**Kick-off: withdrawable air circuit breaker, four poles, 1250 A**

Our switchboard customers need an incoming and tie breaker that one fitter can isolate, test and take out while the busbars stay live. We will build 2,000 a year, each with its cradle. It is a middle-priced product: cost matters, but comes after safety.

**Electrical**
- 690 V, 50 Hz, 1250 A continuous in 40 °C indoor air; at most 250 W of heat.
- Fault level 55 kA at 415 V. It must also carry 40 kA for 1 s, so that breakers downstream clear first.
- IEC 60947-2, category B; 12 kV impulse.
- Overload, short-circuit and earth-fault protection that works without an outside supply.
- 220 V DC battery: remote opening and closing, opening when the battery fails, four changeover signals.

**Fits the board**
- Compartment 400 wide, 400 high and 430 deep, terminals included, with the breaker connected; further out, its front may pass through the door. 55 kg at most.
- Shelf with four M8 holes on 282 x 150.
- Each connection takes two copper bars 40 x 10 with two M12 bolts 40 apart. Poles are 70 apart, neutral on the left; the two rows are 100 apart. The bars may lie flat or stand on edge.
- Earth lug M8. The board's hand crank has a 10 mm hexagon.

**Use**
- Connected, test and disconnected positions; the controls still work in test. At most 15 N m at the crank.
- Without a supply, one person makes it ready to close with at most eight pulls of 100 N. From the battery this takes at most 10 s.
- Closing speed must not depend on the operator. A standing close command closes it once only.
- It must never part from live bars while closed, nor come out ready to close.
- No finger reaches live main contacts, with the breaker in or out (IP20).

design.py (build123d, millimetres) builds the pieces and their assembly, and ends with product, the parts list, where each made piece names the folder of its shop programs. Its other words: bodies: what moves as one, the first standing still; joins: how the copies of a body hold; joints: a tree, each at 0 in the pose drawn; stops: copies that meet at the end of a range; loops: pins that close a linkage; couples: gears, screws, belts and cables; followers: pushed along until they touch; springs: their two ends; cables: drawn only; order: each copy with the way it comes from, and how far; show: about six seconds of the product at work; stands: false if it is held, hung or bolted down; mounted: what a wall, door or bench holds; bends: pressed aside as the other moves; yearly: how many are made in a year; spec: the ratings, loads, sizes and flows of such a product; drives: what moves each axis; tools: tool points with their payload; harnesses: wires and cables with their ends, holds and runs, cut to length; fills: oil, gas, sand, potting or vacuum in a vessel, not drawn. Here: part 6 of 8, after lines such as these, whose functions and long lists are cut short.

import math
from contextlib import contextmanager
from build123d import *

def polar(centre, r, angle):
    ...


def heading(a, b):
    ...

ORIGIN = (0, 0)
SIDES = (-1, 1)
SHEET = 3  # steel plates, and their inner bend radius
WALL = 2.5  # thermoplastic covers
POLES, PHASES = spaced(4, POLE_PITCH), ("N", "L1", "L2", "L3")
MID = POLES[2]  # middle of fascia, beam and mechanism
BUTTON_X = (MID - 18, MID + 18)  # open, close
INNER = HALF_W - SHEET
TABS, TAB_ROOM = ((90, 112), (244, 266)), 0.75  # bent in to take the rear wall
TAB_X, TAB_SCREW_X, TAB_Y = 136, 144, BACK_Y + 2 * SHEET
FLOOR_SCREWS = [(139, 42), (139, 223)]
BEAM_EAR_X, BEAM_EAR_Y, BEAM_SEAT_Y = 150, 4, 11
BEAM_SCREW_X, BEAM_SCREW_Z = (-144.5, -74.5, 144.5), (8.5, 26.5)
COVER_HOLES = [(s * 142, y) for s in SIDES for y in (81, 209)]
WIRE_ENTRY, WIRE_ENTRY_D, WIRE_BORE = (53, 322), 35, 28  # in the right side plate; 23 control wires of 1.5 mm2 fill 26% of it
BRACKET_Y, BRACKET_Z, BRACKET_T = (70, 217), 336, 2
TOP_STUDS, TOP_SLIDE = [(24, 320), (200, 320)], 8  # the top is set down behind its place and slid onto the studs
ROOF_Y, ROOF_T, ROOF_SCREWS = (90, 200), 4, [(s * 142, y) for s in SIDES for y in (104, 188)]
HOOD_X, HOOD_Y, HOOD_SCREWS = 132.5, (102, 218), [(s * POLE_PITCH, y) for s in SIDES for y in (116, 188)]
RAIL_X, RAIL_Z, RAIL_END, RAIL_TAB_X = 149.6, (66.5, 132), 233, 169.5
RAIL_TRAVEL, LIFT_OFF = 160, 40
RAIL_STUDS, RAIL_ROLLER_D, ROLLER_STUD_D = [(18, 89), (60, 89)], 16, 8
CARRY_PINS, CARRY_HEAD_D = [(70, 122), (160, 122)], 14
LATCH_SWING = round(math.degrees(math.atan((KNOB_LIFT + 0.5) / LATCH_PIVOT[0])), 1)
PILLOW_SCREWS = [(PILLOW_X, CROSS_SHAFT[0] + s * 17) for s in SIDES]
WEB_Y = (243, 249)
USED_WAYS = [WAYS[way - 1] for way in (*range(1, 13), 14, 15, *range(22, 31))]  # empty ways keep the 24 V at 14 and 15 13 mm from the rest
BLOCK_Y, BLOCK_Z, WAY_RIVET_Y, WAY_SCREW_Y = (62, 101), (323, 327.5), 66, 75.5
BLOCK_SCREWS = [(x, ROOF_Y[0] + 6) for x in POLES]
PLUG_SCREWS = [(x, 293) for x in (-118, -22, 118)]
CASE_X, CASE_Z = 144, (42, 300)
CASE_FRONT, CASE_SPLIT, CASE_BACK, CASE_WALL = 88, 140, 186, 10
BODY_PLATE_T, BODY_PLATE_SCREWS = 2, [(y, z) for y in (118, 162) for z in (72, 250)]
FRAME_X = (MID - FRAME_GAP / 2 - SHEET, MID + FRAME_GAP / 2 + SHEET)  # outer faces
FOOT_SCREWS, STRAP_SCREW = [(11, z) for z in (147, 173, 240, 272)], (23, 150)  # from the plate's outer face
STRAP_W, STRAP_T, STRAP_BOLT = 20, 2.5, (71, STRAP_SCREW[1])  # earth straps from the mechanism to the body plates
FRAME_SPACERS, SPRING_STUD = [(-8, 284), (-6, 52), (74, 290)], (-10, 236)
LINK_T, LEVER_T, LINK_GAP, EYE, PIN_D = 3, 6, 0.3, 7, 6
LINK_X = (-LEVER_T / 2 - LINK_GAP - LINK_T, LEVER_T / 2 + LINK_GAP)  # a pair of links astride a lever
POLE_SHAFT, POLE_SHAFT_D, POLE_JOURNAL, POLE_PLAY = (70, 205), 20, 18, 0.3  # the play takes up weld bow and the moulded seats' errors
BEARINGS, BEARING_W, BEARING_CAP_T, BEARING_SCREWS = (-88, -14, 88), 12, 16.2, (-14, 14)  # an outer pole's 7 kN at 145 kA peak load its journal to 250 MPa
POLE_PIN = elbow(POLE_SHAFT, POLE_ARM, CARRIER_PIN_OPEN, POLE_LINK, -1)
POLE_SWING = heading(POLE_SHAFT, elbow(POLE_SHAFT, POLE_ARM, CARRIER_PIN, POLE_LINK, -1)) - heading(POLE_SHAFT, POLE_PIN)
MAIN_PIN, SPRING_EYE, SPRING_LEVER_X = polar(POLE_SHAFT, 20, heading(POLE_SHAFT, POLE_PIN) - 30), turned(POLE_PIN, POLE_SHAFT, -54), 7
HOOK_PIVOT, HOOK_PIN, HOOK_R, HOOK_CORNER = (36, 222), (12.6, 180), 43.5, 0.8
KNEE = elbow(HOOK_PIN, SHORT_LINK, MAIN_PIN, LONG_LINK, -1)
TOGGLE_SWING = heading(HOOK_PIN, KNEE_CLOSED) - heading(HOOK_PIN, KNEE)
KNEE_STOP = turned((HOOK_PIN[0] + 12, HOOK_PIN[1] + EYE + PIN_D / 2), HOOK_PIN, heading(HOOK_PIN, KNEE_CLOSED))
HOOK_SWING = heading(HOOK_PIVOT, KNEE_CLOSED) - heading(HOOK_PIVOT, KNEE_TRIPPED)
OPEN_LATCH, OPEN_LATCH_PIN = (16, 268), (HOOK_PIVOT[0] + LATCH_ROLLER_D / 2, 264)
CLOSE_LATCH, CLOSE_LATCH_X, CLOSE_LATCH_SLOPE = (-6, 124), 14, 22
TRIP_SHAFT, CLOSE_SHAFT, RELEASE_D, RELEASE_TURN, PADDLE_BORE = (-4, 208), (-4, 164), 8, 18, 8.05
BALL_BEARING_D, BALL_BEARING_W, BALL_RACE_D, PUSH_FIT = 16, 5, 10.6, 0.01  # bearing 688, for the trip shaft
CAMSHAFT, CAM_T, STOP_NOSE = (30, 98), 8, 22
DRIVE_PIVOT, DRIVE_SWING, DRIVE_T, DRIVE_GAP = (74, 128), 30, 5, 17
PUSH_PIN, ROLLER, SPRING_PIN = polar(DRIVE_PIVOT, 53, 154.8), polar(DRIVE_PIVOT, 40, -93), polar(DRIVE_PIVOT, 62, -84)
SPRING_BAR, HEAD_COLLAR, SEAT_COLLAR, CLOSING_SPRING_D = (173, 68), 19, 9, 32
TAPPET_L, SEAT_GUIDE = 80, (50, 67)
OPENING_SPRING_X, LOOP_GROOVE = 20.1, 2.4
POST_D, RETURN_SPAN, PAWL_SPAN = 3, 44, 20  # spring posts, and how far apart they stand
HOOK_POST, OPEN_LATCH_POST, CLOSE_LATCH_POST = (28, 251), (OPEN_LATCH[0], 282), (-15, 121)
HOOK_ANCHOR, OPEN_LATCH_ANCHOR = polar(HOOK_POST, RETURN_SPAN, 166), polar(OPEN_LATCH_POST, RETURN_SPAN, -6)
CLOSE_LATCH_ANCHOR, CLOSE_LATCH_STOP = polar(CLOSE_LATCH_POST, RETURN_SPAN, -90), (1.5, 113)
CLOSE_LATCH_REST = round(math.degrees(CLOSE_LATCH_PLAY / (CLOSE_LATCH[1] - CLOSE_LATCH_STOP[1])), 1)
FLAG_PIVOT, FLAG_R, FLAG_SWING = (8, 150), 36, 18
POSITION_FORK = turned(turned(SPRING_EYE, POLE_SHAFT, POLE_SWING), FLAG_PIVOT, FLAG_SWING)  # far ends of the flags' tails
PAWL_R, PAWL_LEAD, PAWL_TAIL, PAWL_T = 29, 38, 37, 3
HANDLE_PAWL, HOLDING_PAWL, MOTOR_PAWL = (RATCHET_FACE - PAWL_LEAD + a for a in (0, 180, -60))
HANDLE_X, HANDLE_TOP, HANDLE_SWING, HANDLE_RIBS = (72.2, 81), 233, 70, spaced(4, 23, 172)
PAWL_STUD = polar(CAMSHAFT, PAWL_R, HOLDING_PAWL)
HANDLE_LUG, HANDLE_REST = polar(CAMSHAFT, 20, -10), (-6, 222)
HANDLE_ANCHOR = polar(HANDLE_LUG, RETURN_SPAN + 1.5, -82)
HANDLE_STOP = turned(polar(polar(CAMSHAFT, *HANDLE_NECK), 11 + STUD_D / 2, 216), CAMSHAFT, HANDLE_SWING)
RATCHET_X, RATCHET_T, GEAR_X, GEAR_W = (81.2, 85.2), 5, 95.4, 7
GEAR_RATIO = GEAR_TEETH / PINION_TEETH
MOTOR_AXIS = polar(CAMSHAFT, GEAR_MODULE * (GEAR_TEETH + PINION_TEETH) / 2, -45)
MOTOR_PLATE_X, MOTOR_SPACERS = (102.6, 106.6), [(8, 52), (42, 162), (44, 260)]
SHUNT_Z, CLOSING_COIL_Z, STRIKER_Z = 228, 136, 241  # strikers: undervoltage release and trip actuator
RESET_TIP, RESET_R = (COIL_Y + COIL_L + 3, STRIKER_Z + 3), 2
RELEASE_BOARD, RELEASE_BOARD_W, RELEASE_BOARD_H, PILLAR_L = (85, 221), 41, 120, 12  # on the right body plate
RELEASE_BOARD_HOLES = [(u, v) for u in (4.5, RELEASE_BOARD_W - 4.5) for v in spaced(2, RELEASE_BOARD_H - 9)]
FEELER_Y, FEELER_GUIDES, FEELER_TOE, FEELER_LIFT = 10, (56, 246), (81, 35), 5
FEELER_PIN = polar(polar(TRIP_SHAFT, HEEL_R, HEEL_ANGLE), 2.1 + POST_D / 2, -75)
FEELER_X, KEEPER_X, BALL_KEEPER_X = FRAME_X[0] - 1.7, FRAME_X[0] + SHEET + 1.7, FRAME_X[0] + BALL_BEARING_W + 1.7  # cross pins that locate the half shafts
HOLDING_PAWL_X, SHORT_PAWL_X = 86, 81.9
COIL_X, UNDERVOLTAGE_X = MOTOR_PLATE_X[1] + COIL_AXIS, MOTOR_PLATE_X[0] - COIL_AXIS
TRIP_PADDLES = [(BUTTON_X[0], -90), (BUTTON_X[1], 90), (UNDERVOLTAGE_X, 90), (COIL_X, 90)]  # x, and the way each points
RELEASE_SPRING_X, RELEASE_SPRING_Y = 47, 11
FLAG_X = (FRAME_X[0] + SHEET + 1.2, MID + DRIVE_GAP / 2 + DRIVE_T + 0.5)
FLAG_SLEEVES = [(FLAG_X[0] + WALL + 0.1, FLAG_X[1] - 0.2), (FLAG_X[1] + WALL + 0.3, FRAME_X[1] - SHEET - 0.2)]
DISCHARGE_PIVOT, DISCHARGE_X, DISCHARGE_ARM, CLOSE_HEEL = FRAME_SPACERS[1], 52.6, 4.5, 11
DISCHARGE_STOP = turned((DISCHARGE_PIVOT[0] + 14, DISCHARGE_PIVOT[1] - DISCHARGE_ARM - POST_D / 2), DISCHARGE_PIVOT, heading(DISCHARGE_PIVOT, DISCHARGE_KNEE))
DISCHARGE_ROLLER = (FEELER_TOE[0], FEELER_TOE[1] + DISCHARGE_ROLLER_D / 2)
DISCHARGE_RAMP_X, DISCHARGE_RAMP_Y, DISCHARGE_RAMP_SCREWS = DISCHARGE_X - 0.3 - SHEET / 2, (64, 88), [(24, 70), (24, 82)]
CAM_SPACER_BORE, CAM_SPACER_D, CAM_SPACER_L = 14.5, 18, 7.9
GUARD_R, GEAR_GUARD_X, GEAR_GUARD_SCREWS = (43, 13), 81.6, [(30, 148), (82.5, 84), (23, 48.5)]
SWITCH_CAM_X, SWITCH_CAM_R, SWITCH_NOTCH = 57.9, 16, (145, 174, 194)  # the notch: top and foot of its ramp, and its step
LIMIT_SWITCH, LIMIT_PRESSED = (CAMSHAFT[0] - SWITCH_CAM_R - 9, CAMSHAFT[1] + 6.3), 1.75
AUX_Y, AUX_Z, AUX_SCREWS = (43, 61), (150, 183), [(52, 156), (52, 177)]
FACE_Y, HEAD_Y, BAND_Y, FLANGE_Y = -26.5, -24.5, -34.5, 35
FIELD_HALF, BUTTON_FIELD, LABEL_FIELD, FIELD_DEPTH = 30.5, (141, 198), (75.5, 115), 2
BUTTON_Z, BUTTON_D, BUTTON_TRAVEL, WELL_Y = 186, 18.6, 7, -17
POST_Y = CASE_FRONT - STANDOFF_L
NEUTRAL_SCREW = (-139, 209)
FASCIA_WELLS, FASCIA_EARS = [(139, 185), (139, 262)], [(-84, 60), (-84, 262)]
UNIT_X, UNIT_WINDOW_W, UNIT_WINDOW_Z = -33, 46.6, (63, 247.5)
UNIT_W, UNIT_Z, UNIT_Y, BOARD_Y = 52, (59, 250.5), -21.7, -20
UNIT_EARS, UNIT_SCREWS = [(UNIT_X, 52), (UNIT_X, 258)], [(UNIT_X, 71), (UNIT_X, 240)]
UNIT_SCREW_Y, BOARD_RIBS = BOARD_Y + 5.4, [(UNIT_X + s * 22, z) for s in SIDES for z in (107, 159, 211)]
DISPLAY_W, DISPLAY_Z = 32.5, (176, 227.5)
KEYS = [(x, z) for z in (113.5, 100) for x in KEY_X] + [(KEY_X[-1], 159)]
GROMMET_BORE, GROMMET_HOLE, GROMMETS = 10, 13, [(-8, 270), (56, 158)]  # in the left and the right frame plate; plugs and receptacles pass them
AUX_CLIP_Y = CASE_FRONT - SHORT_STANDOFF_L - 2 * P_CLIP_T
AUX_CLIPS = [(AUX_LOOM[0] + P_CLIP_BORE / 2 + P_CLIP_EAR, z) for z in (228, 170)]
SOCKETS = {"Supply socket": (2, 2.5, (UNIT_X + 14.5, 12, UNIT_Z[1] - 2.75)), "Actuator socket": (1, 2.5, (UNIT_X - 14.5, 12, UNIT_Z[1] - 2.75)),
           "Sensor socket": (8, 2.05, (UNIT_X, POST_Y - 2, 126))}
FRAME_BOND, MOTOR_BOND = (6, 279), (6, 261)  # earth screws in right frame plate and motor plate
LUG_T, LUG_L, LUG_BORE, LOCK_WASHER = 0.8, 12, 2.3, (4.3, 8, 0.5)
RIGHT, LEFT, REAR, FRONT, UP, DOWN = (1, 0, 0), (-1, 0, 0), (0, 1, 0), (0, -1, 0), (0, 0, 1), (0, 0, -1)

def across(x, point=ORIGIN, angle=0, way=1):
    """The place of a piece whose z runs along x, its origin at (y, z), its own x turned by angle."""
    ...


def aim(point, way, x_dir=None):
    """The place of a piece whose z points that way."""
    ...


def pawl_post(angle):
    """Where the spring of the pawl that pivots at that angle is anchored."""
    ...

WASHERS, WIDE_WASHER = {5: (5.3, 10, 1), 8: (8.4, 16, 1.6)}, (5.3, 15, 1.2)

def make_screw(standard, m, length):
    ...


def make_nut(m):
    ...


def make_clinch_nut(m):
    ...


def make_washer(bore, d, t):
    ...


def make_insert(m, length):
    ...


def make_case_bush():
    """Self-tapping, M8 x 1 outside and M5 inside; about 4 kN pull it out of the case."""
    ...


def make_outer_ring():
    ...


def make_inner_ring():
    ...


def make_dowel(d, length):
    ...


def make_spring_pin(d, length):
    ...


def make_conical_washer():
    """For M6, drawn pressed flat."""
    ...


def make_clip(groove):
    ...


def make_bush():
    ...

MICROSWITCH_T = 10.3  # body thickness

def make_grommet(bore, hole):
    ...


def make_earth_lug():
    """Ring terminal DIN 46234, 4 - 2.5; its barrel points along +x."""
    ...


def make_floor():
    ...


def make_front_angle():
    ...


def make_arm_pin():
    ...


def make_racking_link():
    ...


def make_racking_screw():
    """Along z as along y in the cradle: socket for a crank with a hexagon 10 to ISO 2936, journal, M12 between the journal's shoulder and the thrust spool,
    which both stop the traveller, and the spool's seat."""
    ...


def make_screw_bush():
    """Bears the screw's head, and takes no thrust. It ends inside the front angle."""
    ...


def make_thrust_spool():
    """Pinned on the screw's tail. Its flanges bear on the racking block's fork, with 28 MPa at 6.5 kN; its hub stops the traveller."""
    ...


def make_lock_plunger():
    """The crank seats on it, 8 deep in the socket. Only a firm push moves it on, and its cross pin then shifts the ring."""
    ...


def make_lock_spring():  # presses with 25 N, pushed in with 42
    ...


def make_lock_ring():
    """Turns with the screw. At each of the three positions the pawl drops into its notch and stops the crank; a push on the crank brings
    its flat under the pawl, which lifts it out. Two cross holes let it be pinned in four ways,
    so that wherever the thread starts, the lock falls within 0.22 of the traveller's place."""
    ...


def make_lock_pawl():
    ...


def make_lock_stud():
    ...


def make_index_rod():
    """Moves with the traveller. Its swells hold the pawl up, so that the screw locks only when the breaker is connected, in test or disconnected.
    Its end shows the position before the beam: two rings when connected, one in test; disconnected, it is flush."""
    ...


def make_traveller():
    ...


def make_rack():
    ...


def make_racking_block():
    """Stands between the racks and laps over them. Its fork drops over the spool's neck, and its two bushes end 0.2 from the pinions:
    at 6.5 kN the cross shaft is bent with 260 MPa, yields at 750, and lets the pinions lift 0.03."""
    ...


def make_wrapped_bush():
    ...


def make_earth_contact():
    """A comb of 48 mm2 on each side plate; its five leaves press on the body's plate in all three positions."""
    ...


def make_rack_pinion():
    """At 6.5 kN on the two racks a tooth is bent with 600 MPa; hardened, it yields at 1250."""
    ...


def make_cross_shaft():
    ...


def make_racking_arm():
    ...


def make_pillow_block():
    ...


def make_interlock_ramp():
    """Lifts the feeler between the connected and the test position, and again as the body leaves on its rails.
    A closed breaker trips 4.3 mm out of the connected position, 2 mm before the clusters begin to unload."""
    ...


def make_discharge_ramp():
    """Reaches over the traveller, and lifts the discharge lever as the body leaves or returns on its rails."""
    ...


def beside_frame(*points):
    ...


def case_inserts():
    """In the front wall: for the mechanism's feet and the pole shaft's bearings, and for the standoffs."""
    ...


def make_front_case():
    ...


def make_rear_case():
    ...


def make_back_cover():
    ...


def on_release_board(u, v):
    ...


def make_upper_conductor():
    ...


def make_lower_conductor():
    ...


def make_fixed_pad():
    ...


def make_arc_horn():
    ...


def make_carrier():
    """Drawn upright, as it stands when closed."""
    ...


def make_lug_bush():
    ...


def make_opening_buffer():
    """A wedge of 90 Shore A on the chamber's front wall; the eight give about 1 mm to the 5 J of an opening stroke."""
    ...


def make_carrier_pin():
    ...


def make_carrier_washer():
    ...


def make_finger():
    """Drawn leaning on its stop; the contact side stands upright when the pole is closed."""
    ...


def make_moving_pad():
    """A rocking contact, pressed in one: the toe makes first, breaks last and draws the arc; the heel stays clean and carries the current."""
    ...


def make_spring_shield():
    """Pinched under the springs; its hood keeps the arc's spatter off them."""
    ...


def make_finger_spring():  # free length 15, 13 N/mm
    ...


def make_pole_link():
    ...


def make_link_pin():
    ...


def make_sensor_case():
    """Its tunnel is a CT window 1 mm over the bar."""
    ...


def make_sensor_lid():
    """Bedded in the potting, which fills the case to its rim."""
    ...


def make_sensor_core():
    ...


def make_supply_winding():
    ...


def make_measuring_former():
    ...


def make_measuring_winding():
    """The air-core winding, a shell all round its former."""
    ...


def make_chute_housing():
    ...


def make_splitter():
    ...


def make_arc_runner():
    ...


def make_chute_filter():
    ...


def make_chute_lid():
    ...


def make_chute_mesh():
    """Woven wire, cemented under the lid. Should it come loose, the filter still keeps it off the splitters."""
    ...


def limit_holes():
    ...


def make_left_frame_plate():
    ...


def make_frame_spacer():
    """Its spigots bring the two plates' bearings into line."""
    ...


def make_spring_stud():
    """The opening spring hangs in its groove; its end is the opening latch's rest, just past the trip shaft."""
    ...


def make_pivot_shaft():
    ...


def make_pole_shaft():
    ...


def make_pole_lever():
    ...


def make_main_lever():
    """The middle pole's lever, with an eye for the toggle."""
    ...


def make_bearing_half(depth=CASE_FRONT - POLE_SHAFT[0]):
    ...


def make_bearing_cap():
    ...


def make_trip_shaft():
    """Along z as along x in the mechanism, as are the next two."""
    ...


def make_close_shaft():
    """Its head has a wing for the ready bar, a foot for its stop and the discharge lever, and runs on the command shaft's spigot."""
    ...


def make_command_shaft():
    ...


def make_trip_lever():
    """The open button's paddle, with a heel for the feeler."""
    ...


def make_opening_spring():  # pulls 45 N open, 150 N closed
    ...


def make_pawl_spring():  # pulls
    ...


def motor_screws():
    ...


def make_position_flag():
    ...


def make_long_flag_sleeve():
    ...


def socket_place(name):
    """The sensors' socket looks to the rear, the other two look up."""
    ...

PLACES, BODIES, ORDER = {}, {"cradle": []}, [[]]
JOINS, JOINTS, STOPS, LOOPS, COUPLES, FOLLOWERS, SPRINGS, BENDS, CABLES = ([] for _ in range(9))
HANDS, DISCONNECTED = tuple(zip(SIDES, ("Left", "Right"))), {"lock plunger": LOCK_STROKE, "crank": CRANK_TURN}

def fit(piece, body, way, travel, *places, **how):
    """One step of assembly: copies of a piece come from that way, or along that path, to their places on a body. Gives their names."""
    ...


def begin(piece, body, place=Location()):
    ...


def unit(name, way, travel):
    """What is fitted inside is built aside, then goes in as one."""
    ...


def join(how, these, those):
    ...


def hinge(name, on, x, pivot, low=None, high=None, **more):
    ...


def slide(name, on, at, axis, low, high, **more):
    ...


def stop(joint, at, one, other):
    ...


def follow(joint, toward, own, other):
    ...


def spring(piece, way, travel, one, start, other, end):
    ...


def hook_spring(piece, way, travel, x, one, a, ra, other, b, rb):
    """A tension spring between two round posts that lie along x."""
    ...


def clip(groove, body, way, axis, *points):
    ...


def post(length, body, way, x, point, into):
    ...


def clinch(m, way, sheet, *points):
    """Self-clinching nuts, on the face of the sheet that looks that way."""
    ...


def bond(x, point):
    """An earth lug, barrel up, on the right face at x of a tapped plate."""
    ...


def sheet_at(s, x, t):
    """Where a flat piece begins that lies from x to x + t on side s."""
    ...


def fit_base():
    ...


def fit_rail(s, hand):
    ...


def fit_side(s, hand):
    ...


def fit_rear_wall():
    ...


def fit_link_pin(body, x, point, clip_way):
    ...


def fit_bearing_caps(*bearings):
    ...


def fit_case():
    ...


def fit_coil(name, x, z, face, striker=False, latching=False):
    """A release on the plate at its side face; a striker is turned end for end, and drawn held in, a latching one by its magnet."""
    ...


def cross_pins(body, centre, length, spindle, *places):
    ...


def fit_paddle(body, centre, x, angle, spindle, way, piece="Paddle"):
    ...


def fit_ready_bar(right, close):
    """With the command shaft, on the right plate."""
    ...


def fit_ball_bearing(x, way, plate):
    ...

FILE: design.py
def fit_frame():
    """The mechanism is built up on its left plate."""
    inside, r = FRAME_X[0] + SHEET, POST_D / 2
    left = begin("Left frame plate", "breaker", Pos(FRAME_X[0], 0, 0))
    join("press", fit("Bush", "breaker", RIGHT, 10, across(inside, CAMSHAFT)), left)
    fit_ball_bearing(FRAME_X[0], RIGHT, left)
    fit("Grommet", "breaker", RIGHT, 10, across(FRAME_X[0], GROMMETS[0]))
    fit("Frame spacer", "breaker", RIGHT, 10, *[across(inside, p) for p in FRAME_SPACERS])
    fit("Spring stud", "breaker", RIGHT, 10, across(inside, SPRING_STUD))
    fit("Button screw M5x10", "breaker", LEFT, 14, *[across(FRAME_X[0], p, 0, -1) for p in (*FRAME_SPACERS, SPRING_STUD)])
    for p in (HOOK_ANCHOR, OPEN_LATCH_ANCHOR, CLOSE_LATCH_ANCHOR, CLOSE_LATCH_STOP):
        latch_stop = post(24, "breaker", RIGHT, FRAME_X[0], p, left)
    join("press", fit("Pin 4x70", "breaker", RIGHT, 10, across(FRAME_X[0], FLAG_PIVOT)), left)
    fit("Position flag", "position flag", RIGHT, 75, across(FLAG_X[0], FLAG_PIVOT))
    fit("Long flag sleeve", "breaker", RIGHT, 70, across(FLAG_SLEEVES[0][0], FLAG_PIVOT))
    hook_spring("Opening spring", RIGHT, 60, OPENING_SPRING_X, "breaker", SPRING_STUD, 5.05, "pole shaft", SPRING_EYE, PIN_D / 2)
    with unit("trip shaft", RIGHT, 90):
        trip = begin("Trip shaft", "trip shaft", across(0, TRIP_SHAFT))
        fit_paddle("trip shaft", TRIP_SHAFT, *TRIP_PADDLES[0], trip, LEFT, piece="Trip lever")
    cross_pins("trip shaft", TRIP_SHAFT, 10, trip, BALL_KEEPER_X, FEELER_X)
    with unit("closing latch", RIGHT, 130):
        axle = begin("Pivot shaft", "closing latch", across(MID, CLOSE_LATCH))
        closing_latch = fit("Closing latch", "closing latch", LEFT, 25, across(CLOSE_LATCH_X, CLOSE_LATCH))
        join("press", closing_latch, axle)
        post(12, "closing latch", LEFT, CLOSE_LATCH_X + LEVER_T - 12, CLOSE_LATCH_POST, closing_latch)
    hook_spring("Return spring", FRONT, 15, CLOSE_LATCH_X - 4, "breaker", CLOSE_LATCH_ANCHOR, r, "closing latch", CLOSE_LATCH_POST, r)
    with unit("linkage", RIGHT, 135):
        begin("Camshaft", "camshaft", across(0, CAMSHAFT))
        cam = fit("Charging cam", "camshaft", LEFT, 45, across(MID - CAM_T / 2, CAMSHAFT))
        buffer = fit("Closing buffer", "camshaft", LEFT, 35, across(CLOSE_LATCH_X + LEVER_T, CAMSHAFT))
        stop_cam = fit("Stop cam", "camshaft", LEFT, 25, across(CLOSE_LATCH_X, CAMSHAFT))
        fit("Cam spacer", "camshaft", LEFT, 20, across(CLOSE_LATCH_X - CAM_SPACER_L, CAMSHAFT))
        fit("Closing buffer", "camshaft", RIGHT, 75, across(MID + CAM_T / 2, CAMSHAFT))
        fit("Cam spacer", "camshaft", RIGHT, 65, across(SWITCH_CAM_X - CAM_SPACER_L, CAMSHAFT))
        switch_cam = fit("Switch cam", "camshaft", RIGHT, 55, across(SWITCH_CAM_X, CAMSHAFT))
        with unit("drive lever", (0, 0.8, 0.6), 70):
            cheek = begin("Drive lever", "drive lever", across(MID - DRIVE_GAP / 2 - DRIVE_T, DRIVE_PIVOT))
            pins = fit("Pin 8x26", "drive lever", RIGHT, 50, *[across(MID - 13, p) for p in (ROLLER, SPRING_PIN)])
            pins += fit("Pivot shaft", "drive lever", RIGHT, 75, across(MID, DRIVE_PIVOT))
            push_pin = fit("Push pin", "drive lever", RIGHT, 50, across(MID, PUSH_PIN))
            rollers = []
            for name, p in (("cam roller", ROLLER), ("spring roller", SPRING_PIN)):  # they turn on their pins
                with unit(name, RIGHT, 50):
                    rollers += begin("Cam roller", "drive lever", across(MID, p))
                    join("press", fit("Needle bearing", "drive lever", RIGHT, 16, across(MID, p)), rollers[-1:])
            for plate in (cheek, fit("Drive lever", "drive lever", RIGHT, 30, across(MID + DRIVE_GAP / 2, DRIVE_PIVOT))):
                join("press", pins + push_pin, plate)
        with unit("toggle", UP, 40):
            axle = begin("Hook shaft", "hook", across(MID, HOOK_PIVOT))
            hooks = [name for u, way in zip(LINK_X, (LEFT, RIGHT)) for name in fit("Hook", "hook", way, 40, across(MID + u, HOOK_PIVOT))]
            knee_stop = fit("Pin 6x12", "hook", LEFT, 16, across(MID - 6, KNEE_STOP))
            for pin in (axle, knee_stop, fit("Pin 4x24", "hook", RIGHT, 25, across(BUTTON_X[1] - 1.7, RESET_TIP, 0, -1))):
                join("press", hooks, pin)
            post(24, "hook", LEFT, MID + LINK_X[0] + LINK_T - 24, HOOK_POST, hooks[:1])
            short_link = fit("Short link", "toggle", DOWN, 20, across(MID - LEVER_T / 2, HOOK_PIN, heading(HOOK_PIN, KNEE)))
            fit_link_pin("hook", MID, HOOK_PIN, FRONT)
            fit("Long link", "long link", REAR, 20, *[across(MID + u, KNEE, heading(KNEE, MAIN_PIN)) for u in LINK_X])
            fit_link_pin("toggle", MID, KNEE, DOWN)
        with unit("opening latch", UP, 60):
            axle = begin("Latch shaft", "opening latch", across(MID, OPEN_LATCH))
            opening_latch = fit("Opening latch", "opening latch", LEFT, 42, across(MID - LEVER_T / 2, OPEN_LATCH))
            join("press", axle, opening_latch)
            latch_axle = fit("Pin 5x12", "opening latch", LEFT, 14, across(MID - 6, OPEN_LATCH_PIN))  # it turns in the latch
            latch_rollers = [fit("Latch roller", "opening latch", (s, 0, 0), 6, across(MID + 6 * s, OPEN_LATCH_PIN, 0, -s))[0] for s in SIDES]
            join("press", latch_rollers, latch_axle)
            post(24, "opening latch", LEFT, MID + LEVER_T / 2 - 24, OPEN_LATCH_POST, opening_latch)
    with unit("spring cartridge", RIGHT, 90):
        seat = begin("Spring seat", "breaker", aim((MID, *SPRING_BAR), FRONT))
        head = (SPRING_PIN[0], SPRING_BAR[1])
        hook_spring("Closing spring", FRONT, 62, MID, "breaker", SPRING_BAR, SEAT_COLLAR, "tappet", head, HEAD_COLLAR)
        tappet = fit("Tappet", "tappet", FRONT, 62, aim((MID, *head), REAR))
        for piece, y in (("Wide washer", TAPPET_L), ("Button screw M5x10", TAPPET_L + WIDE_WASHER[2])):
            fit(piece, "tappet", REAR, 35, aim((MID, head[0] + y, head[1]), REAR))
        join("press", seat, fit("Frame spacer", "breaker", RIGHT, 55, across(inside, SPRING_BAR)))
    fit("Button screw M5x10", "breaker", LEFT, 14, across(FRAME_X[0], SPRING_BAR, 0, -1))
    hook_spring("Return spring", [(0, 0, -6), (0, -70, 0)], 0, 11, "breaker", HOOK_ANCHOR, r, "hook", HOOK_POST, r)
    hook_spring("Return spring", [(0, 2, -5), (0, 70, -7)], 0, 19, "breaker", OPEN_LATCH_ANCHOR, r, "opening latch", OPEN_LATCH_POST, r)
    cross_pins("trip shaft", TRIP_SHAFT, 24, trip, RELEASE_SPRING_X)
    fit_paddle("trip shaft", TRIP_SHAFT, *TRIP_PADDLES[1], trip, RIGHT)
    charge_flag = fit("Charge flag", "charge flag", RIGHT, 95, across(FLAG_X[1], FLAG_PIVOT))
    with unit("close shaft", RIGHT, 140):
        close = begin("Close shaft", "close shaft", across(0, CLOSE_SHAFT))
        cross_pins("close shaft", CLOSE_SHAFT, 24, close, RELEASE_SPRING_X)
    cross_pins("close shaft", CLOSE_SHAFT, 12, close, KEEPER_X, FEELER_X)
    with unit("discharge lever", RIGHT, 130):
        hub = begin("Discharge hub", "discharge lever", across(0, DISCHARGE_PIVOT))
        discharge = fit("Discharge lever", "discharge lever", RIGHT, 18, across(DISCHARGE_X, DISCHARGE_PIVOT))
        toe = fit("Discharge roller", "discharge lever", LEFT, 10, across(DISCHARGE_RAMP_X, DISCHARGE_ROLLER))  # it turns on its pin
        join("press", fit("Latch pin", "discharge lever", LEFT, 10, across(DISCHARGE_X - SHEET - 0.4, DISCHARGE_ROLLER)), discharge)
        join("press", discharge, hub)
    fit("Short flag sleeve", "breaker", RIGHT, 80, across(FLAG_SLEEVES[1][0], FLAG_PIVOT))
    hook_spring("Release spring", RIGHT, 80, RELEASE_SPRING_X, "close shaft", (RELEASE_SPRING_Y, CLOSE_SHAFT[1]), r, "trip shaft", (RELEASE_SPRING_Y, TRIP_SHAFT[1]), r)
    with unit("right frame plate", RIGHT, 90):
        right = begin("Right frame plate", "breaker", Pos(FRAME_X[1], 0, 0))
        join("press", fit("Bush", "breaker", LEFT, 10, across(FRAME_X[1] - SHEET, CAMSHAFT, 0, -1)), right)
        fit_ball_bearing(FRAME_X[1] - BALL_BEARING_W, LEFT, right)
        fit("Grommet", "breaker", LEFT, 10, across(FRAME_X[1] - SHEET, GROMMETS[1]))
        handle_stops = [fit("Handle stop", "breaker", RIGHT, 10, across(FRAME_X[1], p)) for p in (HANDLE_REST, HANDLE_STOP)]
        fit("Button screw M5x10", "breaker", LEFT, 14, *[across(FRAME_X[1] - SHEET, p, 0, -1) for p in (HANDLE_REST, HANDLE_STOP)])
        post(12, "breaker", RIGHT, FRAME_X[1] - SHEET, HANDLE_ANCHOR, right)
        post(24, "breaker", RIGHT, FRAME_X[1] - 4, pawl_post(HOLDING_PAWL), right)
        discharge_stop = post(20, "breaker", LEFT, FRAME_X[1] - 20, DISCHARGE_STOP, right)
        fit("Pawl stud", "breaker", RIGHT, 10, across(FRAME_X[1], PAWL_STUD))
        fit("Motor spacer", "breaker", RIGHT, 10, *[across(FRAME_X[1], p) for p in MOTOR_SPACERS])
        fit("Sunk screw M4x10", "breaker", LEFT, 14, *[across(FRAME_X[1] - SHEET, p, 0, -1) for p in (*MOTOR_SPACERS, PAWL_STUD)])
        fit_coil("trip actuator", BUTTON_X[1], STRIKER_Z, 1, True, latching=True)
        switch_x = FRAME_X[1] - SHEET - MICROSWITCH_T
        place = across(switch_x, LIMIT_SWITCH, -90)
        fit("Limit switch", "breaker", LEFT, 20, place)
        plunger = fit("Limit plunger", "limit switch", LEFT, 20, place)
        with_last_step()
        fit("Pan screw M3x14", "breaker", LEFT, 18, *[across(switch_x, p, 0, -1) for p in limit_holes()])
        fit_ready_bar(right, close)
    fit("Button screw M5x10", "breaker", RIGHT, 14, *[across(FRAME_X[1], p) for p in (*FRAME_SPACERS, SPRING_BAR)])

    hinge("camshaft", "breaker", MID, CAMSHAFT)
    hinge("closing latch", "breaker", MID, CLOSE_LATCH, -9, CLOSE_LATCH_REST)
    hinge("drive lever", "breaker", MID, DRIVE_PIVOT, -DRIVE_SWING, 2.5)
    slide("tappet", "breaker", (MID, *head), FRONT, -2.8, 33)
    # No hand moves hook and toggle: the push pin straightens the toggle, and the poles' springs swing the hook once any release lets it go
    hinge("hook", "breaker", MID, HOOK_PIVOT, -HOOK_SWING, 0, after={"toggle": TOGGLE_SWING, "open button": BUTTON_TRAVEL})
    hinge("toggle", "hook", MID, HOOK_PIN, 0, TOGGLE_SWING, after={"hook": 0}, holds_by="load")  # short of centre it falls back
    hinge("long link", "toggle", MID, KNEE, -90, 0)
    hinge("pole shaft", "breaker", MID, POLE_SHAFT, 0, POLE_SWING + 0.3)
    hinge("opening latch", "breaker", MID, OPEN_LATCH, 0, 19)
    hinge("trip shaft", "breaker", MID, TRIP_SHAFT, 0, RELEASE_TURN + 3)
    hinge("close shaft", "breaker", inside, CLOSE_SHAFT, -RELEASE_TURN - 3, 0)
    hinge("discharge lever", "breaker", MID, DISCHARGE_PIVOT, 0, 3.5)
    hinge("position flag", "breaker", FLAG_X[0], FLAG_PIVOT, -FLAG_SWING - 1, 0)
    hinge("charge flag", "breaker", FLAG_X[1], FLAG_PIVOT, -7, FLAG_SWING + 1)
    slide("limit switch", "breaker", (switch_x + MICROSWITCH_T / 2, LIMIT_SWITCH[0], CAMSHAFT[1]), REAR, -2.2, 0)
    LOOPS.append({"between": ["long link", "pole shaft"], "at": (MID, *MAIN_PIN), "axis": RIGHT})
    LOOPS.append({"type": "slot", "between": ["position flag", "pole shaft"], "at": (FLAG_X[0] + 1, *SPRING_EYE), "axis": RIGHT,
                  "along": (0, *polar(ORIGIN, 1, heading(SPRING_EYE, POSITION_FORK)))})
    follow("tappet", 1, tappet, rollers[1:])
    follow("charge flag", 1, charge_flag, push_pin)
    follow("drive lever", -1, rollers, cam)
    follow("closing latch", 1, closing_latch, stop_cam)
    follow("opening latch", -1, latch_rollers, hooks[:1])
    follow("discharge lever", -1, toe, ["Discharge ramp-1"])
    follow("limit switch", 1, plunger, switch_cam)
    stop("drive lever", -DRIVE_SWING, cheek, buffer)
    stop("toggle", TOGGLE_SWING, short_link, knee_stop)
    stop("closing latch", CLOSE_LATCH_REST, closing_latch, latch_stop)
    stop("discharge lever", 0, discharge, discharge_stop)
    return trip, handle_stops


def with_last_step():
    """The moving part of a bought unit goes in together with its case."""
    names = ORDER[-1].pop()["put"]
    ORDER[-1][-1]["put"] = ORDER[-1][-1]["put"] + names


def by_turns():
    """The last step's copies lie side by side: every other one goes in first."""
    step = ORDER[-1].pop()
    ORDER[-1] += [{**step, "put": step["put"][k::2]} for k in (0, 1)]


def fit_pawl(name, on, x, angle, way, wheel, piece="Pawl", drop=0):
    pivot = polar(CAMSHAFT, PAWL_R, angle)
    pawl = fit(piece, name, way, 12, across(x, pivot, angle))
    hook_spring("Pawl spring", way, 12, x + PAWL_T / 2, on, pawl_post(angle), POST_D / 2, name, polar(CAMSHAFT, PAWL_TAIL, angle), 2.5)
    hinge(name, on, x, pivot, -20, drop)
    follow(name, 1, pawl, wheel)
    return pawl

def fit_charging_drive(trip, handle_stops):
    with unit("handle", RIGHT, 60):
        handle = begin("Handle", "handle", across(HANDLE_X[0], CAMSHAFT))
        post(12, "handle", RIGHT, HANDLE_X[0] + 0.3, pawl_post(HANDLE_PAWL), handle)
        fit_pawl("handle pawl", "handle", RATCHET_X[0], HANDLE_PAWL, RIGHT, ["Hand ratchet-1"])
        join("press", fit("Pawl pin", "handle", RIGHT, 14, across(HANDLE_X[1], polar(CAMSHAFT, PAWL_R, HANDLE_PAWL))), handle)
    hook_spring("Handle spring", RIGHT, 55, HANDLE_X[0] + 4, "breaker", HANDLE_ANCHOR, POST_D / 2, "handle", HANDLE_LUG, 3)
    hand_wheel = fit("Hand ratchet", "camshaft", RIGHT, 50, across(RATCHET_X[0], CAMSHAFT))
    fit_pawl("short pawl", "breaker", SHORT_PAWL_X, HOLDING_PAWL, RIGHT, hand_wheel, "Short pawl", drop=9)
    fit("Washer M5", "breaker", RIGHT, 12, across(SHORT_PAWL_X + PAWL_T + 0.05, PAWL_STUD))
    held, wheel = (fit("Motor ratchet", "camshaft", RIGHT, 45, across(RATCHET_X[1] + k * RATCHET_T, CAMSHAFT)) for k in range(2))
    fit_pawl("holding pawl", "breaker", HOLDING_PAWL_X, HOLDING_PAWL, RIGHT, held)
    clip(4, "breaker", FRONT, RIGHT, (HOLDING_PAWL_X + PAWL_T + 0.12, *PAWL_STUD))
    fit_paddle("trip shaft", TRIP_SHAFT, *TRIP_PADDLES[2], trip, RIGHT)
    with unit("motor plate", RIGHT, 55):
        plate = begin("Motor plate", "breaker", across(MOTOR_PLATE_X[0]))
        join("press", fit("Plain bush", "breaker", RIGHT, 10, across(MOTOR_PLATE_X[0], CAMSHAFT)), plate)
        fit("Motor case", "breaker", RIGHT, 20, across(MOTOR_PLATE_X[1], MOTOR_AXIS))
        rotor = fit("Motor shaft", "motor", RIGHT, 20, across(MOTOR_PLATE_X[1], MOTOR_AXIS))
        with_last_step()
        fit("Sunk screw M4x10", "breaker", LEFT, 14, *[across(MOTOR_PLATE_X[0], p, 0, -1) for p in motor_screws()])
        pinion = fit("Motor pinion", "motor", LEFT, 14, across(GEAR_X, MOTOR_AXIS))
        join("glue", pinion, rotor)  # retaining compound; the flat carries the torque
        with unit("output gear", LEFT, 14):
            output = begin("Output gear", "output gear", across(GEAR_X, CAMSHAFT))
            join("press", fit("Plain bush", "output gear", RIGHT, 10, across(GEAR_X, CAMSHAFT)), output)
            post(12, "output gear", LEFT, GEAR_X + GEAR_W - 12, pawl_post(MOTOR_PAWL), output)
            pawl = fit_pawl("motor pawl", "output gear", GEAR_X - 0.2 - PAWL_T, MOTOR_PAWL, LEFT, wheel)
            join("press", fit("Pawl pin", "output gear", LEFT, 14, across(GEAR_X, polar(CAMSHAFT, PAWL_R, MOTOR_PAWL), 0, -1)), output)
        fit("Gear guard", "breaker", LEFT, 20, across(0))
        fit("Pan screw M3x5", "breaker", LEFT, 28, *[across(MOTOR_PLATE_X[0] - 2, p, 0, -1) for p in GEAR_GUARD_SCREWS])
        fit_coil("undervoltage release", UNDERVOLTAGE_X, STRIKER_Z, 1, True)
        fit_coil("shunt release", COIL_X, SHUNT_Z, -1)
        fit_coil("closing coil", COIL_X, CLOSING_COIL_Z, -1)
        bond(MOTOR_PLATE_X[1], MOTOR_BOND)
    fit("Button screw M5x10", "breaker", RIGHT, 14, *[across(MOTOR_PLATE_X[1], p) for p in MOTOR_SPACERS])
    bond(FRAME_X[1], FRAME_BOND)
    fit_paddle("trip shaft", TRIP_SHAFT, *TRIP_PADDLES[3], trip, RIGHT)
    fit_paddle("command shaft", CLOSE_SHAFT, COIL_X, -90, ["Command shaft-1"], RIGHT)
    hinge("handle", "breaker", HANDLE_X[0], CAMSHAFT, 0, HANDLE_SWING)
    # The motor turns on one way without end, and at closing the cam runs ahead of it; the range is one charge
    hinge("motor", "breaker", GEAR_X, MOTOR_AXIS, -360 * GEAR_RATIO, 0, after={"hook": 0, "toggle": TOGGLE_SWING, "close button": BUTTON_TRAVEL})
    hinge("output gear", "breaker", GEAR_X, CAMSHAFT)
    COUPLES.append({"follows": "output gear", "drive": "motor", "ratio": -1 / GEAR_RATIO, "between": output + pinion})
    follow("camshaft", 0, wheel, pawl)  # the handle's pawl pushes it too
    stop("handle", 0, handle, handle_stops[0])
    stop("handle", HANDLE_SWING, handle, handle_stops[1])


def fit_trip_unit():
    with unit("trip unit", FRONT, 80):
        panel = begin("Unit panel", "breaker")
        join("glue", fit("Light guide", "breaker", REAR, 10, Location()), panel)
        fit("Key", "breaker", REAR, 10, *[aim((x, BOARD_Y, z), FRONT) for x, z in KEYS])
        with unit("board", REAR, 12):
            board = begin("Unit board", "breaker", aim((UNIT_X, BOARD_Y + 1.6, UNIT_Z[0]), FRONT))
            join("solder", fit("Display", "breaker", FRONT, 6, aim((UNIT_X, BOARD_Y, sum(DISPLAY_Z) / 2), FRONT)), board)
        with unit("unit case", REAR, 10):
            case = begin("Unit case", "breaker")
            for name in SOCKETS:
                way = [(0, -70, 0)] if name == "Sensor socket" else [(0, 0, -12), (0, -50, 0)]
                join("snap", fit(name, "breaker", way, 0, socket_place(name)), case)
        fit("Tapping screw 2.9x9.5", "breaker", REAR, 72, *[aim((x, UNIT_SCREW_Y, z), REAR) for x, z in UNIT_SCREWS])


def fit_release_board():
    x, pillars = CASE_X - PILLAR_L, [on_release_board(*p) for p in RELEASE_BOARD_HOLES]
    fit("Board pillar", "breaker", LEFT, 10, *[across(x, p) for p in pillars])
    fit("Pan screw M3x5", "breaker", RIGHT, 10, *[across(CASE_X + BODY_PLATE_T, p) for p in pillars])
    fit("Release board", "breaker", LEFT, 10, across(x, RELEASE_BOARD, 180, -1))
    fit("Pan screw M3x5", "breaker", LEFT, 10, *[across(x - 1.6, p, 0, -1) for p in pillars])


def fit_covers(feeler_pin):
    screws = lambda points: fit("Pan screw M3x8", "breaker", FRONT, 16, *[aim((x, POST_Y - WALL, z), FRONT) for x, z in points])
    with unit("control plug", FRONT, 120):
        plug = begin("Control plug", "breaker")
        strips = fit("Control strip", "breaker", UP, 14, *[Pos(x, 0, 0) for x in USED_WAYS])
        join("snap", strips, plug)
    fit("Pan screw M3x8", "breaker", FRONT, 12, *[aim((x, CASE_FRONT - 3, z), FRONT) for x, z in PLUG_SCREWS])
    for s, hand in HANDS:
        with unit(f"{hand.lower()} earth strap", (s, 0, 0), 130):
            strap = begin(f"{hand} earth strap", "breaker")
            join("press", fit("Clinch nut M5", "breaker", (-s, 0, 0), 5, across(s * (CASE_X - STRAP_T), STRAP_BOLT, 0, -s)), strap)
        x, z = beside_frame(STRAP_SCREW)[s > 0]
        fit("Cap screw M5x12", "breaker", FRONT, 125, aim((x, CASE_FRONT - SHEET - STRAP_T, z), FRONT))
        with unit(f"{hand.lower()} body plate", (s, 0, 0), 70):
            plate = begin("Body plate", "breaker", across(sheet_at(s, CASE_X, BODY_PLATE_T)))
            pins = fit("Carry pin", "breaker", (s, 0, 0), 6, *[across(s * (CASE_X + BODY_PLATE_T), p, 0, s) for p in CARRY_PINS])
            join("weld", pins, plate)  # projection welds
            if s > 0:
                fit_release_board()
        fit("Button screw M5x8", "breaker", (s, 0, 0), 12, *[across(s * (CASE_X + BODY_PLATE_T), p, 0, s) for p in BODY_PLATE_SCREWS])
        for piece, out in (("Washer M5", 0), ("Button screw M5x8", WASHERS[5][2])):
            fit(piece, "breaker", (s, 0, 0), 12, across(s * (CASE_X + BODY_PLATE_T + out), STRAP_BOLT, 0, s))
    tip = (POLES[0], POLE_PIN[0] - 7.9, POLE_PIN[1])
    fit("Auxiliary switch", "breaker", FRONT, 30, Pos(-CASE_X, 0, 0))
    plunger = fit("Auxiliary plunger", "auxiliary switch", FRONT, 30, aim(tip, REAR))
    with_last_step()
    fit("Pan screw M3x8", "breaker", LEFT, 12, *[across(-CASE_X - BODY_PLATE_T, p, 0, -1) for p in AUX_SCREWS])
    slide("auxiliary switch", "breaker", tip, REAR, 0, 2)  # it has 1 mm more, for the rebound of the poles
    follow("auxiliary switch", 1, plunger, ["Pole lever-4"])
    fit("Standoff", "breaker", FRONT, 55, *[aim((x, CASE_FRONT, z), FRONT) for x, z in case_inserts()[2]])
    fit("Short standoff", "breaker", FRONT, 55, *[aim((x, CASE_FRONT, z), FRONT) for x, z in AUX_CLIPS])
    fit("Cable clip 10", "breaker", FRONT, 16, *[aim((x, AUX_CLIP_Y, z), REAR, LEFT) for x, z in AUX_CLIPS])
    fit("Pan screw M3x8", "breaker", FRONT, 26, *[aim((x, AUX_CLIP_Y, z), FRONT) for x, z in AUX_CLIPS])
    fit_trip_unit()
    screws(UNIT_EARS)
    with unit("fascia", FRONT, 85):
        fascia, face = begin("Fascia", "breaker"), BAND_Y + FIELD_DEPTH
        for x, name, release, toward, lever in zip(BUTTON_X, ("open button", "close button"), ("trip shaft", "command shaft"), SIDES, ("Trip lever-1", "Close lever-1")):
            spring("Button spring", FRONT, 20, "breaker", (x, WELL_Y, BUTTON_Z), name, (x, face + 2, BUTTON_Z))
            button = fit(name.capitalize(), name, FRONT, 30, aim((x, face, BUTTON_Z), REAR))
            keeper = clip(4, name, UP, REAR, (x, WELL_Y + 2.02, BUTTON_Z))
            slide(name, "breaker", (x, face, BUTTON_Z), REAR, 0, BUTTON_TRAVEL)
            stop(name, 0, keeper, fascia)
            stop(name, BUTTON_TRAVEL, button, fascia)
            follow(release, toward, [lever], button + feeler_pin * (toward < 0))
    screws(FASCIA_WELLS + FASCIA_EARS)
    fit("Neutral cover", "breaker", FRONT, 80, Location())
    screws([NEUTRAL_SCREW])


def fit_breaker():
    with unit("breaker", UP, 60):
        fit_case()
        with unit("mechanism", FRONT, 150):
            trip, handle_stops = fit_frame()
        fit("Cap screw M5x8", "breaker", FRONT, 125, *[aim((x, CASE_FRONT - SHEET, z), FRONT) for x, z in beside_frame(*FOOT_SCREWS)])
        fit("Link pin", "pole shaft", [(22.2, 0, 0), (0, -6.7, 0), (0, 0, 36), (0, 8, 0), (0, 0, 94)], 0, across(MID, MAIN_PIN, 0, -1))
        clip(5, "pole shaft", DOWN, LEFT, (MID - 0.08 + LINK_X[0], *MAIN_PIN))
        join("press", fit("Spring peg", "pole shaft", LEFT, 30, across(0, SPRING_EYE)), ["Pole lever-1"])
        fit_bearing_caps(BEARINGS[1])
        fit_charging_drive(trip, handle_stops)
        feeler = fit("Feeler", "feeler", LEFT, 8, across(FEELER_X))
        feeler_pin = post(24, "feeler", LEFT, FEELER_X - SHEET / 2, FEELER_PIN, feeler)
        guides = fit("Guide screw", "breaker", LEFT, 10, *[across(FRAME_X[0], (FEELER_Y, z), 0, -1) for z in FEELER_GUIDES])
        slide("feeler", "breaker", (FEELER_X, FEELER_Y, FEELER_GUIDES[0]), UP, 0, FEELER_LIFT)
        follow("feeler", -1, feeler, ["Interlock ramp-1"])
        for at in (0, FEELER_LIFT):
            stop("feeler", at, feeler, guides)
        fit_covers(feeler_pin)
        for s, hand in HANDS:
            fit_rail(s, hand)


def fit_top():
    with unit("top", [(0, TOP_SLIDE, 0), (0, 0, 60)], 0):
        block = begin("Terminal block", "cradle")
        join("press", fit("Insert M3x4", "cradle", UP, 18, *[Pos(x, WAY_SCREW_Y, BLOCK_Z[1]) for x in USED_WAYS]), block)
        contacts = fit("Control contact", "cradle", [(0, 0, 1), (0, 3, 0), (0, 3.5, 2), (0, 0, 30)], 0, *[Pos(x, 0, 0) for x in USED_WAYS])
        for piece, y in (("Rivet 2x5", WAY_RIVET_Y), ("Terminal screw", WAY_SCREW_Y)):
            fit(piece, "cradle", UP, 20, *[Pos(x, y, BLOCK_Z[1] + 0.5) for x in USED_WAYS])
        fit("Roof plate", "cradle", UP, 10, Pos(0, 0, BRACKET_Z))
        fit("Arc hood", "cradle", DOWN, 30, Location())
        fit("Tapping screw 4.2x13", "cradle", UP, 16, *[Pos(x, y, BRACKET_Z + ROOF_T) for x, y in BLOCK_SCREWS + HOOD_SCREWS])
        for s, hand in HANDS:
            with unit(f"{hand.lower()} top bracket", DOWN, 25):
                clinch(4, DOWN, begin(f"{hand} top bracket", "cradle"), *[(x, y, BRACKET_Z - BRACKET_T) for x, y in ROOF_SCREWS if s * x > 0])
        fit("Button screw M4x8", "cradle", UP, 12, *[Pos(x, y, BRACKET_Z + ROOF_T) for x, y in ROOF_SCREWS])
    BENDS.extend([contact, contact.replace("contact", "strip")] for contact in contacts)
    for s in SIDES:
        for point, out in zip(TOP_STUDS, (-60, 70)):
            for piece, under in (("Wide washer", 0), ("Nut M5", WIDE_WASHER[2])):
                fit(piece, "cradle", [(-s * 8, 0, 0), (0, out, 0)], 0, across(s * (INNER - BRACKET_T - under), point, 0, -s))
    fit("Wire grommet", "cradle", RIGHT, 10, across(INNER, WIRE_ENTRY))
    with unit("top cover", UP, 30):
        begin("Top cover", "cradle")
        for s in SIDES:
            fit("Cap screw M3x6", "cradle", (s, 0, 0), 20, *[Pos(x, y, BRACKET_Z + WALL) for x, y in COVER_HOLES if s * x > 0])


def fit_all():
    fit_base()
    released = {**DISCONNECTED, "left latch": -LATCH_SWING, "right latch": -LATCH_SWING}
    slide("rails", "carriage", (RAIL_X, *RAIL_STUDS[0]), FRONT, 0, RAIL_TRAVEL, after=released)
    slide("breaker", "rails", (RAIL_X, *CARRY_PINS[0]), UP, 0, LIFT_OFF, after={**released, "rails": RAIL_TRAVEL}, lifts_off=True, comes_out=True)
    stop("breaker", 0, ["Carry pin-1"], ["Left rail-1"])
    fit_breaker()
    fit_rear_wall()
    for s, hand in HANDS:
        fit_side(s, hand)
    for screw, points in (("Sunk screw M4x8", FLOOR_SCREWS), ("Sunk screw M5x16", PILLOW_SCREWS)):
        fit(screw, "cradle", DOWN, 20, *[aim((s * x, y, 0), DOWN) for s in SIDES for x, y in points])
    for piece, y in (("Washer M5", WEB_Y[1]), ("Cap screw M5x16", WEB_Y[1] + WASHERS[5][2])):
        fit(piece, "cradle", REAR, 32, *[aim((s * TAB_SCREW_X, y, sum(z) / 2), REAR) for s in SIDES for z in TABS])
    fit("Front beam", "cradle", FRONT, 50, Location())
    fit("Neutral beam", "cradle", FRONT, 50, Location())
    fit("Cap screw M4x8", "cradle", FRONT, 45, *[aim((x, BEAM_SEAT_Y, z), FRONT) for x in BEAM_SCREW_X for z in BEAM_SCREW_Z])
    fit_top()


fit_all()
DRIVE_CHAIN = ["feeler", "discharge lever", "trip shaft", "command shaft", "camshaft", "drive lever", "closing latch",
               "ready bar.turn", "ready bar.slide", "close shaft"]  # each moves what follows it
FOLLOWERS.sort(key=lambda f: (DRIVE_CHAIN + [f["joint"]]).index(f["joint"]))


def copies(piece, shape):
    return [place * shape for place in PLACES[piece]]


if __name__ == "__main__":
    assembly = Compound(children=[
        *copies("Front angle", make_front_angle()),  # Front angle
        *copies("Clinch nut M4", make_clinch_nut(4)),  # Clinch nut M4
        *copies("Floor", make_floor()),  # Floor
        *copies("Sunk screw M4x8", make_screw("ISO10642", 4, 8)),  # Sunk screw M4x8
        *copies("Interlock ramp", make_interlock_ramp()),  # Interlock ramp
        *copies("Button screw M4x8", make_screw("ISO7380", 4, 8)),  # Button screw M4x8
        *copies("Screw bush", make_screw_bush()),  # Screw bush
        *copies("Bush", make_bush()),  # Bush
        *copies("Racking screw", make_racking_screw()),  # Racking screw
        *copies("Lock spring", make_lock_spring()),  # Lock spring
        *copies("Lock plunger", make_lock_plunger()),  # Lock plunger
        *copies("Lock ring", make_lock_ring()),  # Lock ring
        *copies("Spring pin 3x20", make_spring_pin(3, 20)),  # Spring pin 3x20
        *copies("Lock stud", make_lock_stud()),  # Lock stud
        *copies("Spring pin 3x24", make_spring_pin(3, 24)),  # Spring pin 3x24
        *copies("Lock pawl", make_lock_pawl()),  # Lock pawl
        *copies("Clip 4", make_clip(4)),  # Clip 4
        *copies("Pawl spring", make_pawl_spring()),  # Pawl spring
        *copies("Traveller", make_traveller()),  # Traveller
        *copies("Rack", make_rack()),  # Rack
        *copies("Conical washer", make_conical_washer()),  # Conical washer
        *copies("Cap screw M6x20", make_screw("ISO4762", 6, 20)),  # Cap screw M6x20
        *copies("Index rod", make_index_rod()),  # Index rod
        *copies("Discharge ramp", make_discharge_ramp()),  # Discharge ramp
        *copies("Thrust spool", make_thrust_spool()),  # Thrust spool
        *copies("Spring pin 4x16", make_spring_pin(4, 16)),  # Spring pin 4x16
        *copies("Racking block", make_racking_block()),  # Racking block
        *copies("Wrapped bush", make_wrapped_bush()),  # Wrapped bush
        *copies("Earth contact", make_earth_contact()),  # Earth contact
        *copies("Button screw M4x6", make_screw("ISO7380", 4, 6)),  # Button screw M4x6
        *copies("Cross shaft", make_cross_shaft()),  # Cross shaft
        *copies("Rack pinion", make_rack_pinion()),  # Rack pinion
        *copies("Spring pin 4x18", make_spring_pin(4, 18)),  # Spring pin 4x18
        *copies("Pillow block", make_pillow_block()),  # Pillow block
        *copies("Racking arm", make_racking_arm()),  # Racking arm
        *copies("Arm pin", make_arm_pin()),  # Arm pin
        *copies("Racking link", make_racking_link()),  # Racking link
        *copies("Rear case", make_rear_case()),  # Rear case
        *copies("Upper conductor", make_upper_conductor()),  # Upper conductor
        *copies("Fixed pad", make_fixed_pad()),  # Fixed pad
        *copies("Arc horn", make_arc_horn()),  # Arc horn
        *copies("Lower conductor", make_lower_conductor()),  # Lower conductor
        *copies("Finger", make_finger()),  # Finger
        *copies("Moving pad", make_moving_pad()),  # Moving pad
        *copies("Finger spring", make_finger_spring()),  # Finger spring
        *copies("Spring shield", make_spring_shield()),  # Spring shield
        *copies("Carrier", make_carrier()),  # Carrier
        *copies("Lug bush", make_lug_bush()),  # Lug bush
        *copies("Pin 8x50", make_dowel(8, 50)),  # Pin 8x50
        *copies("Pole link", make_pole_link()),  # Pole link
        *copies("Link pin", make_link_pin()),  # Link pin
        *copies("Clip 5", make_clip(5)),  # Clip 5
        *copies("Carrier pin", make_carrier_pin()),  # Carrier pin
        *copies("Carrier washer", make_carrier_washer()),  # Carrier washer
        *copies("Sunk screw M5x20", make_screw("ISO10642", 5, 20)),  # Sunk screw M5x20
        *copies("Sunk screw M5x16", make_screw("ISO10642", 5, 16)),  # Sunk screw M5x16
        *copies("Sensor case", make_sensor_case()),  # Sensor case
        *copies("Sensor core", make_sensor_core()),  # Sensor core
        *copies("Supply winding", make_supply_winding()),  # Supply winding
        *copies("Measuring former", make_measuring_former()),  # Measuring former
        *copies("Measuring winding", make_measuring_winding()),  # Measuring winding
        *copies("Sensor lid", make_sensor_lid()),  # Sensor lid
        *copies("Front case", make_front_case()),  # Front case
        *copies("Opening buffer", make_opening_buffer()),  # Opening buffer
        *copies("Insert M5x6", make_insert(5, 6)),  # Insert M5x6
        *copies("Case bush", make_case_bush()),  # Case bush
        *copies("Insert M3x6", make_insert(3, 6)),  # Insert M3x6
        *copies("Nut M4", make_nut(4)),  # Nut M4
        *copies("Cap screw M4x90", make_screw("ISO4762", 4, 90)),  # Cap screw M4x90
        *copies("Back cover", make_back_cover()),  # Back cover
        *copies("Tapping screw 2.9x9.5", make_screw("TAPPING", 2.9, 9.5)),  # Tapping screw 2.9x9.5
        *copies("Chute housing", make_chute_housing()),  # Chute housing
        *copies("Arc runner", make_arc_runner()),  # Arc runner
        *copies("Splitter", make_splitter()),  # Splitter
        *copies("Chute filter", make_chute_filter()),  # Chute filter
        *copies("Chute lid", make_chute_lid()),  # Chute lid
        *copies("Chute mesh", make_chute_mesh()),  # Chute mesh
        *copies("Tapping screw 3.5x16", make_screw("TAPPING", 3.5, 16)),  # Tapping screw 3.5x16
        *copies("Bearing half", make_bearing_half()),  # Bearing half
        *copies("Pole shaft", make_pole_shaft()),  # Pole shaft
        *copies("Main lever", make_main_lever()),  # Main lever
        *copies("Pole lever", make_pole_lever()),  # Pole lever
        *copies("Bearing cap", make_bearing_cap()),  # Bearing cap
        *copies("Cap screw M5x40", make_screw("ISO4762", 5, 40)),  # Cap screw M5x40
        *copies("Left frame plate", make_left_frame_plate()),  # Left frame plate
        *copies("Outer ring", make_outer_ring()),  # Outer ring
        *copies("Inner ring", make_inner_ring()),  # Inner ring
        *copies("Earth lug", make_earth_lug()),  # Earth lug
        *copies("Lock washer", make_washer(*LOCK_WASHER)),  # Lock washer
        *copies("Grommet", make_grommet(GROMMET_BORE, GROMMET_HOLE)),  # Grommet
        *copies("Frame spacer", make_frame_spacer()),  # Frame spacer
        *copies("Spring stud", make_spring_stud()),  # Spring stud
        *copies("Button screw M5x10", make_screw("ISO7380", 5, 10)),  # Button screw M5x10
        *copies("Pin 4x70", make_dowel(4, 70)),  # Pin 4x70
        *copies("Position flag", make_position_flag()),  # Position flag
        *copies("Long flag sleeve", make_long_flag_sleeve()),  # Long flag sleeve

        *copies("Opening spring", make_opening_spring()),  # Opening spring
        *copies("Trip shaft", make_trip_shaft()),  # Trip shaft
        *copies("Trip lever", make_trip_lever()),  # Trip lever
        *copies("Spring pin 3x12", make_spring_pin(3, 12)),  # Spring pin 3x12
        *copies("Close shaft", make_close_shaft()),  # Close shaft
        *copies("Command shaft", make_command_shaft()),  # Command shaft
        *copies("Pivot shaft", make_pivot_shaft()),  # Pivot shaft
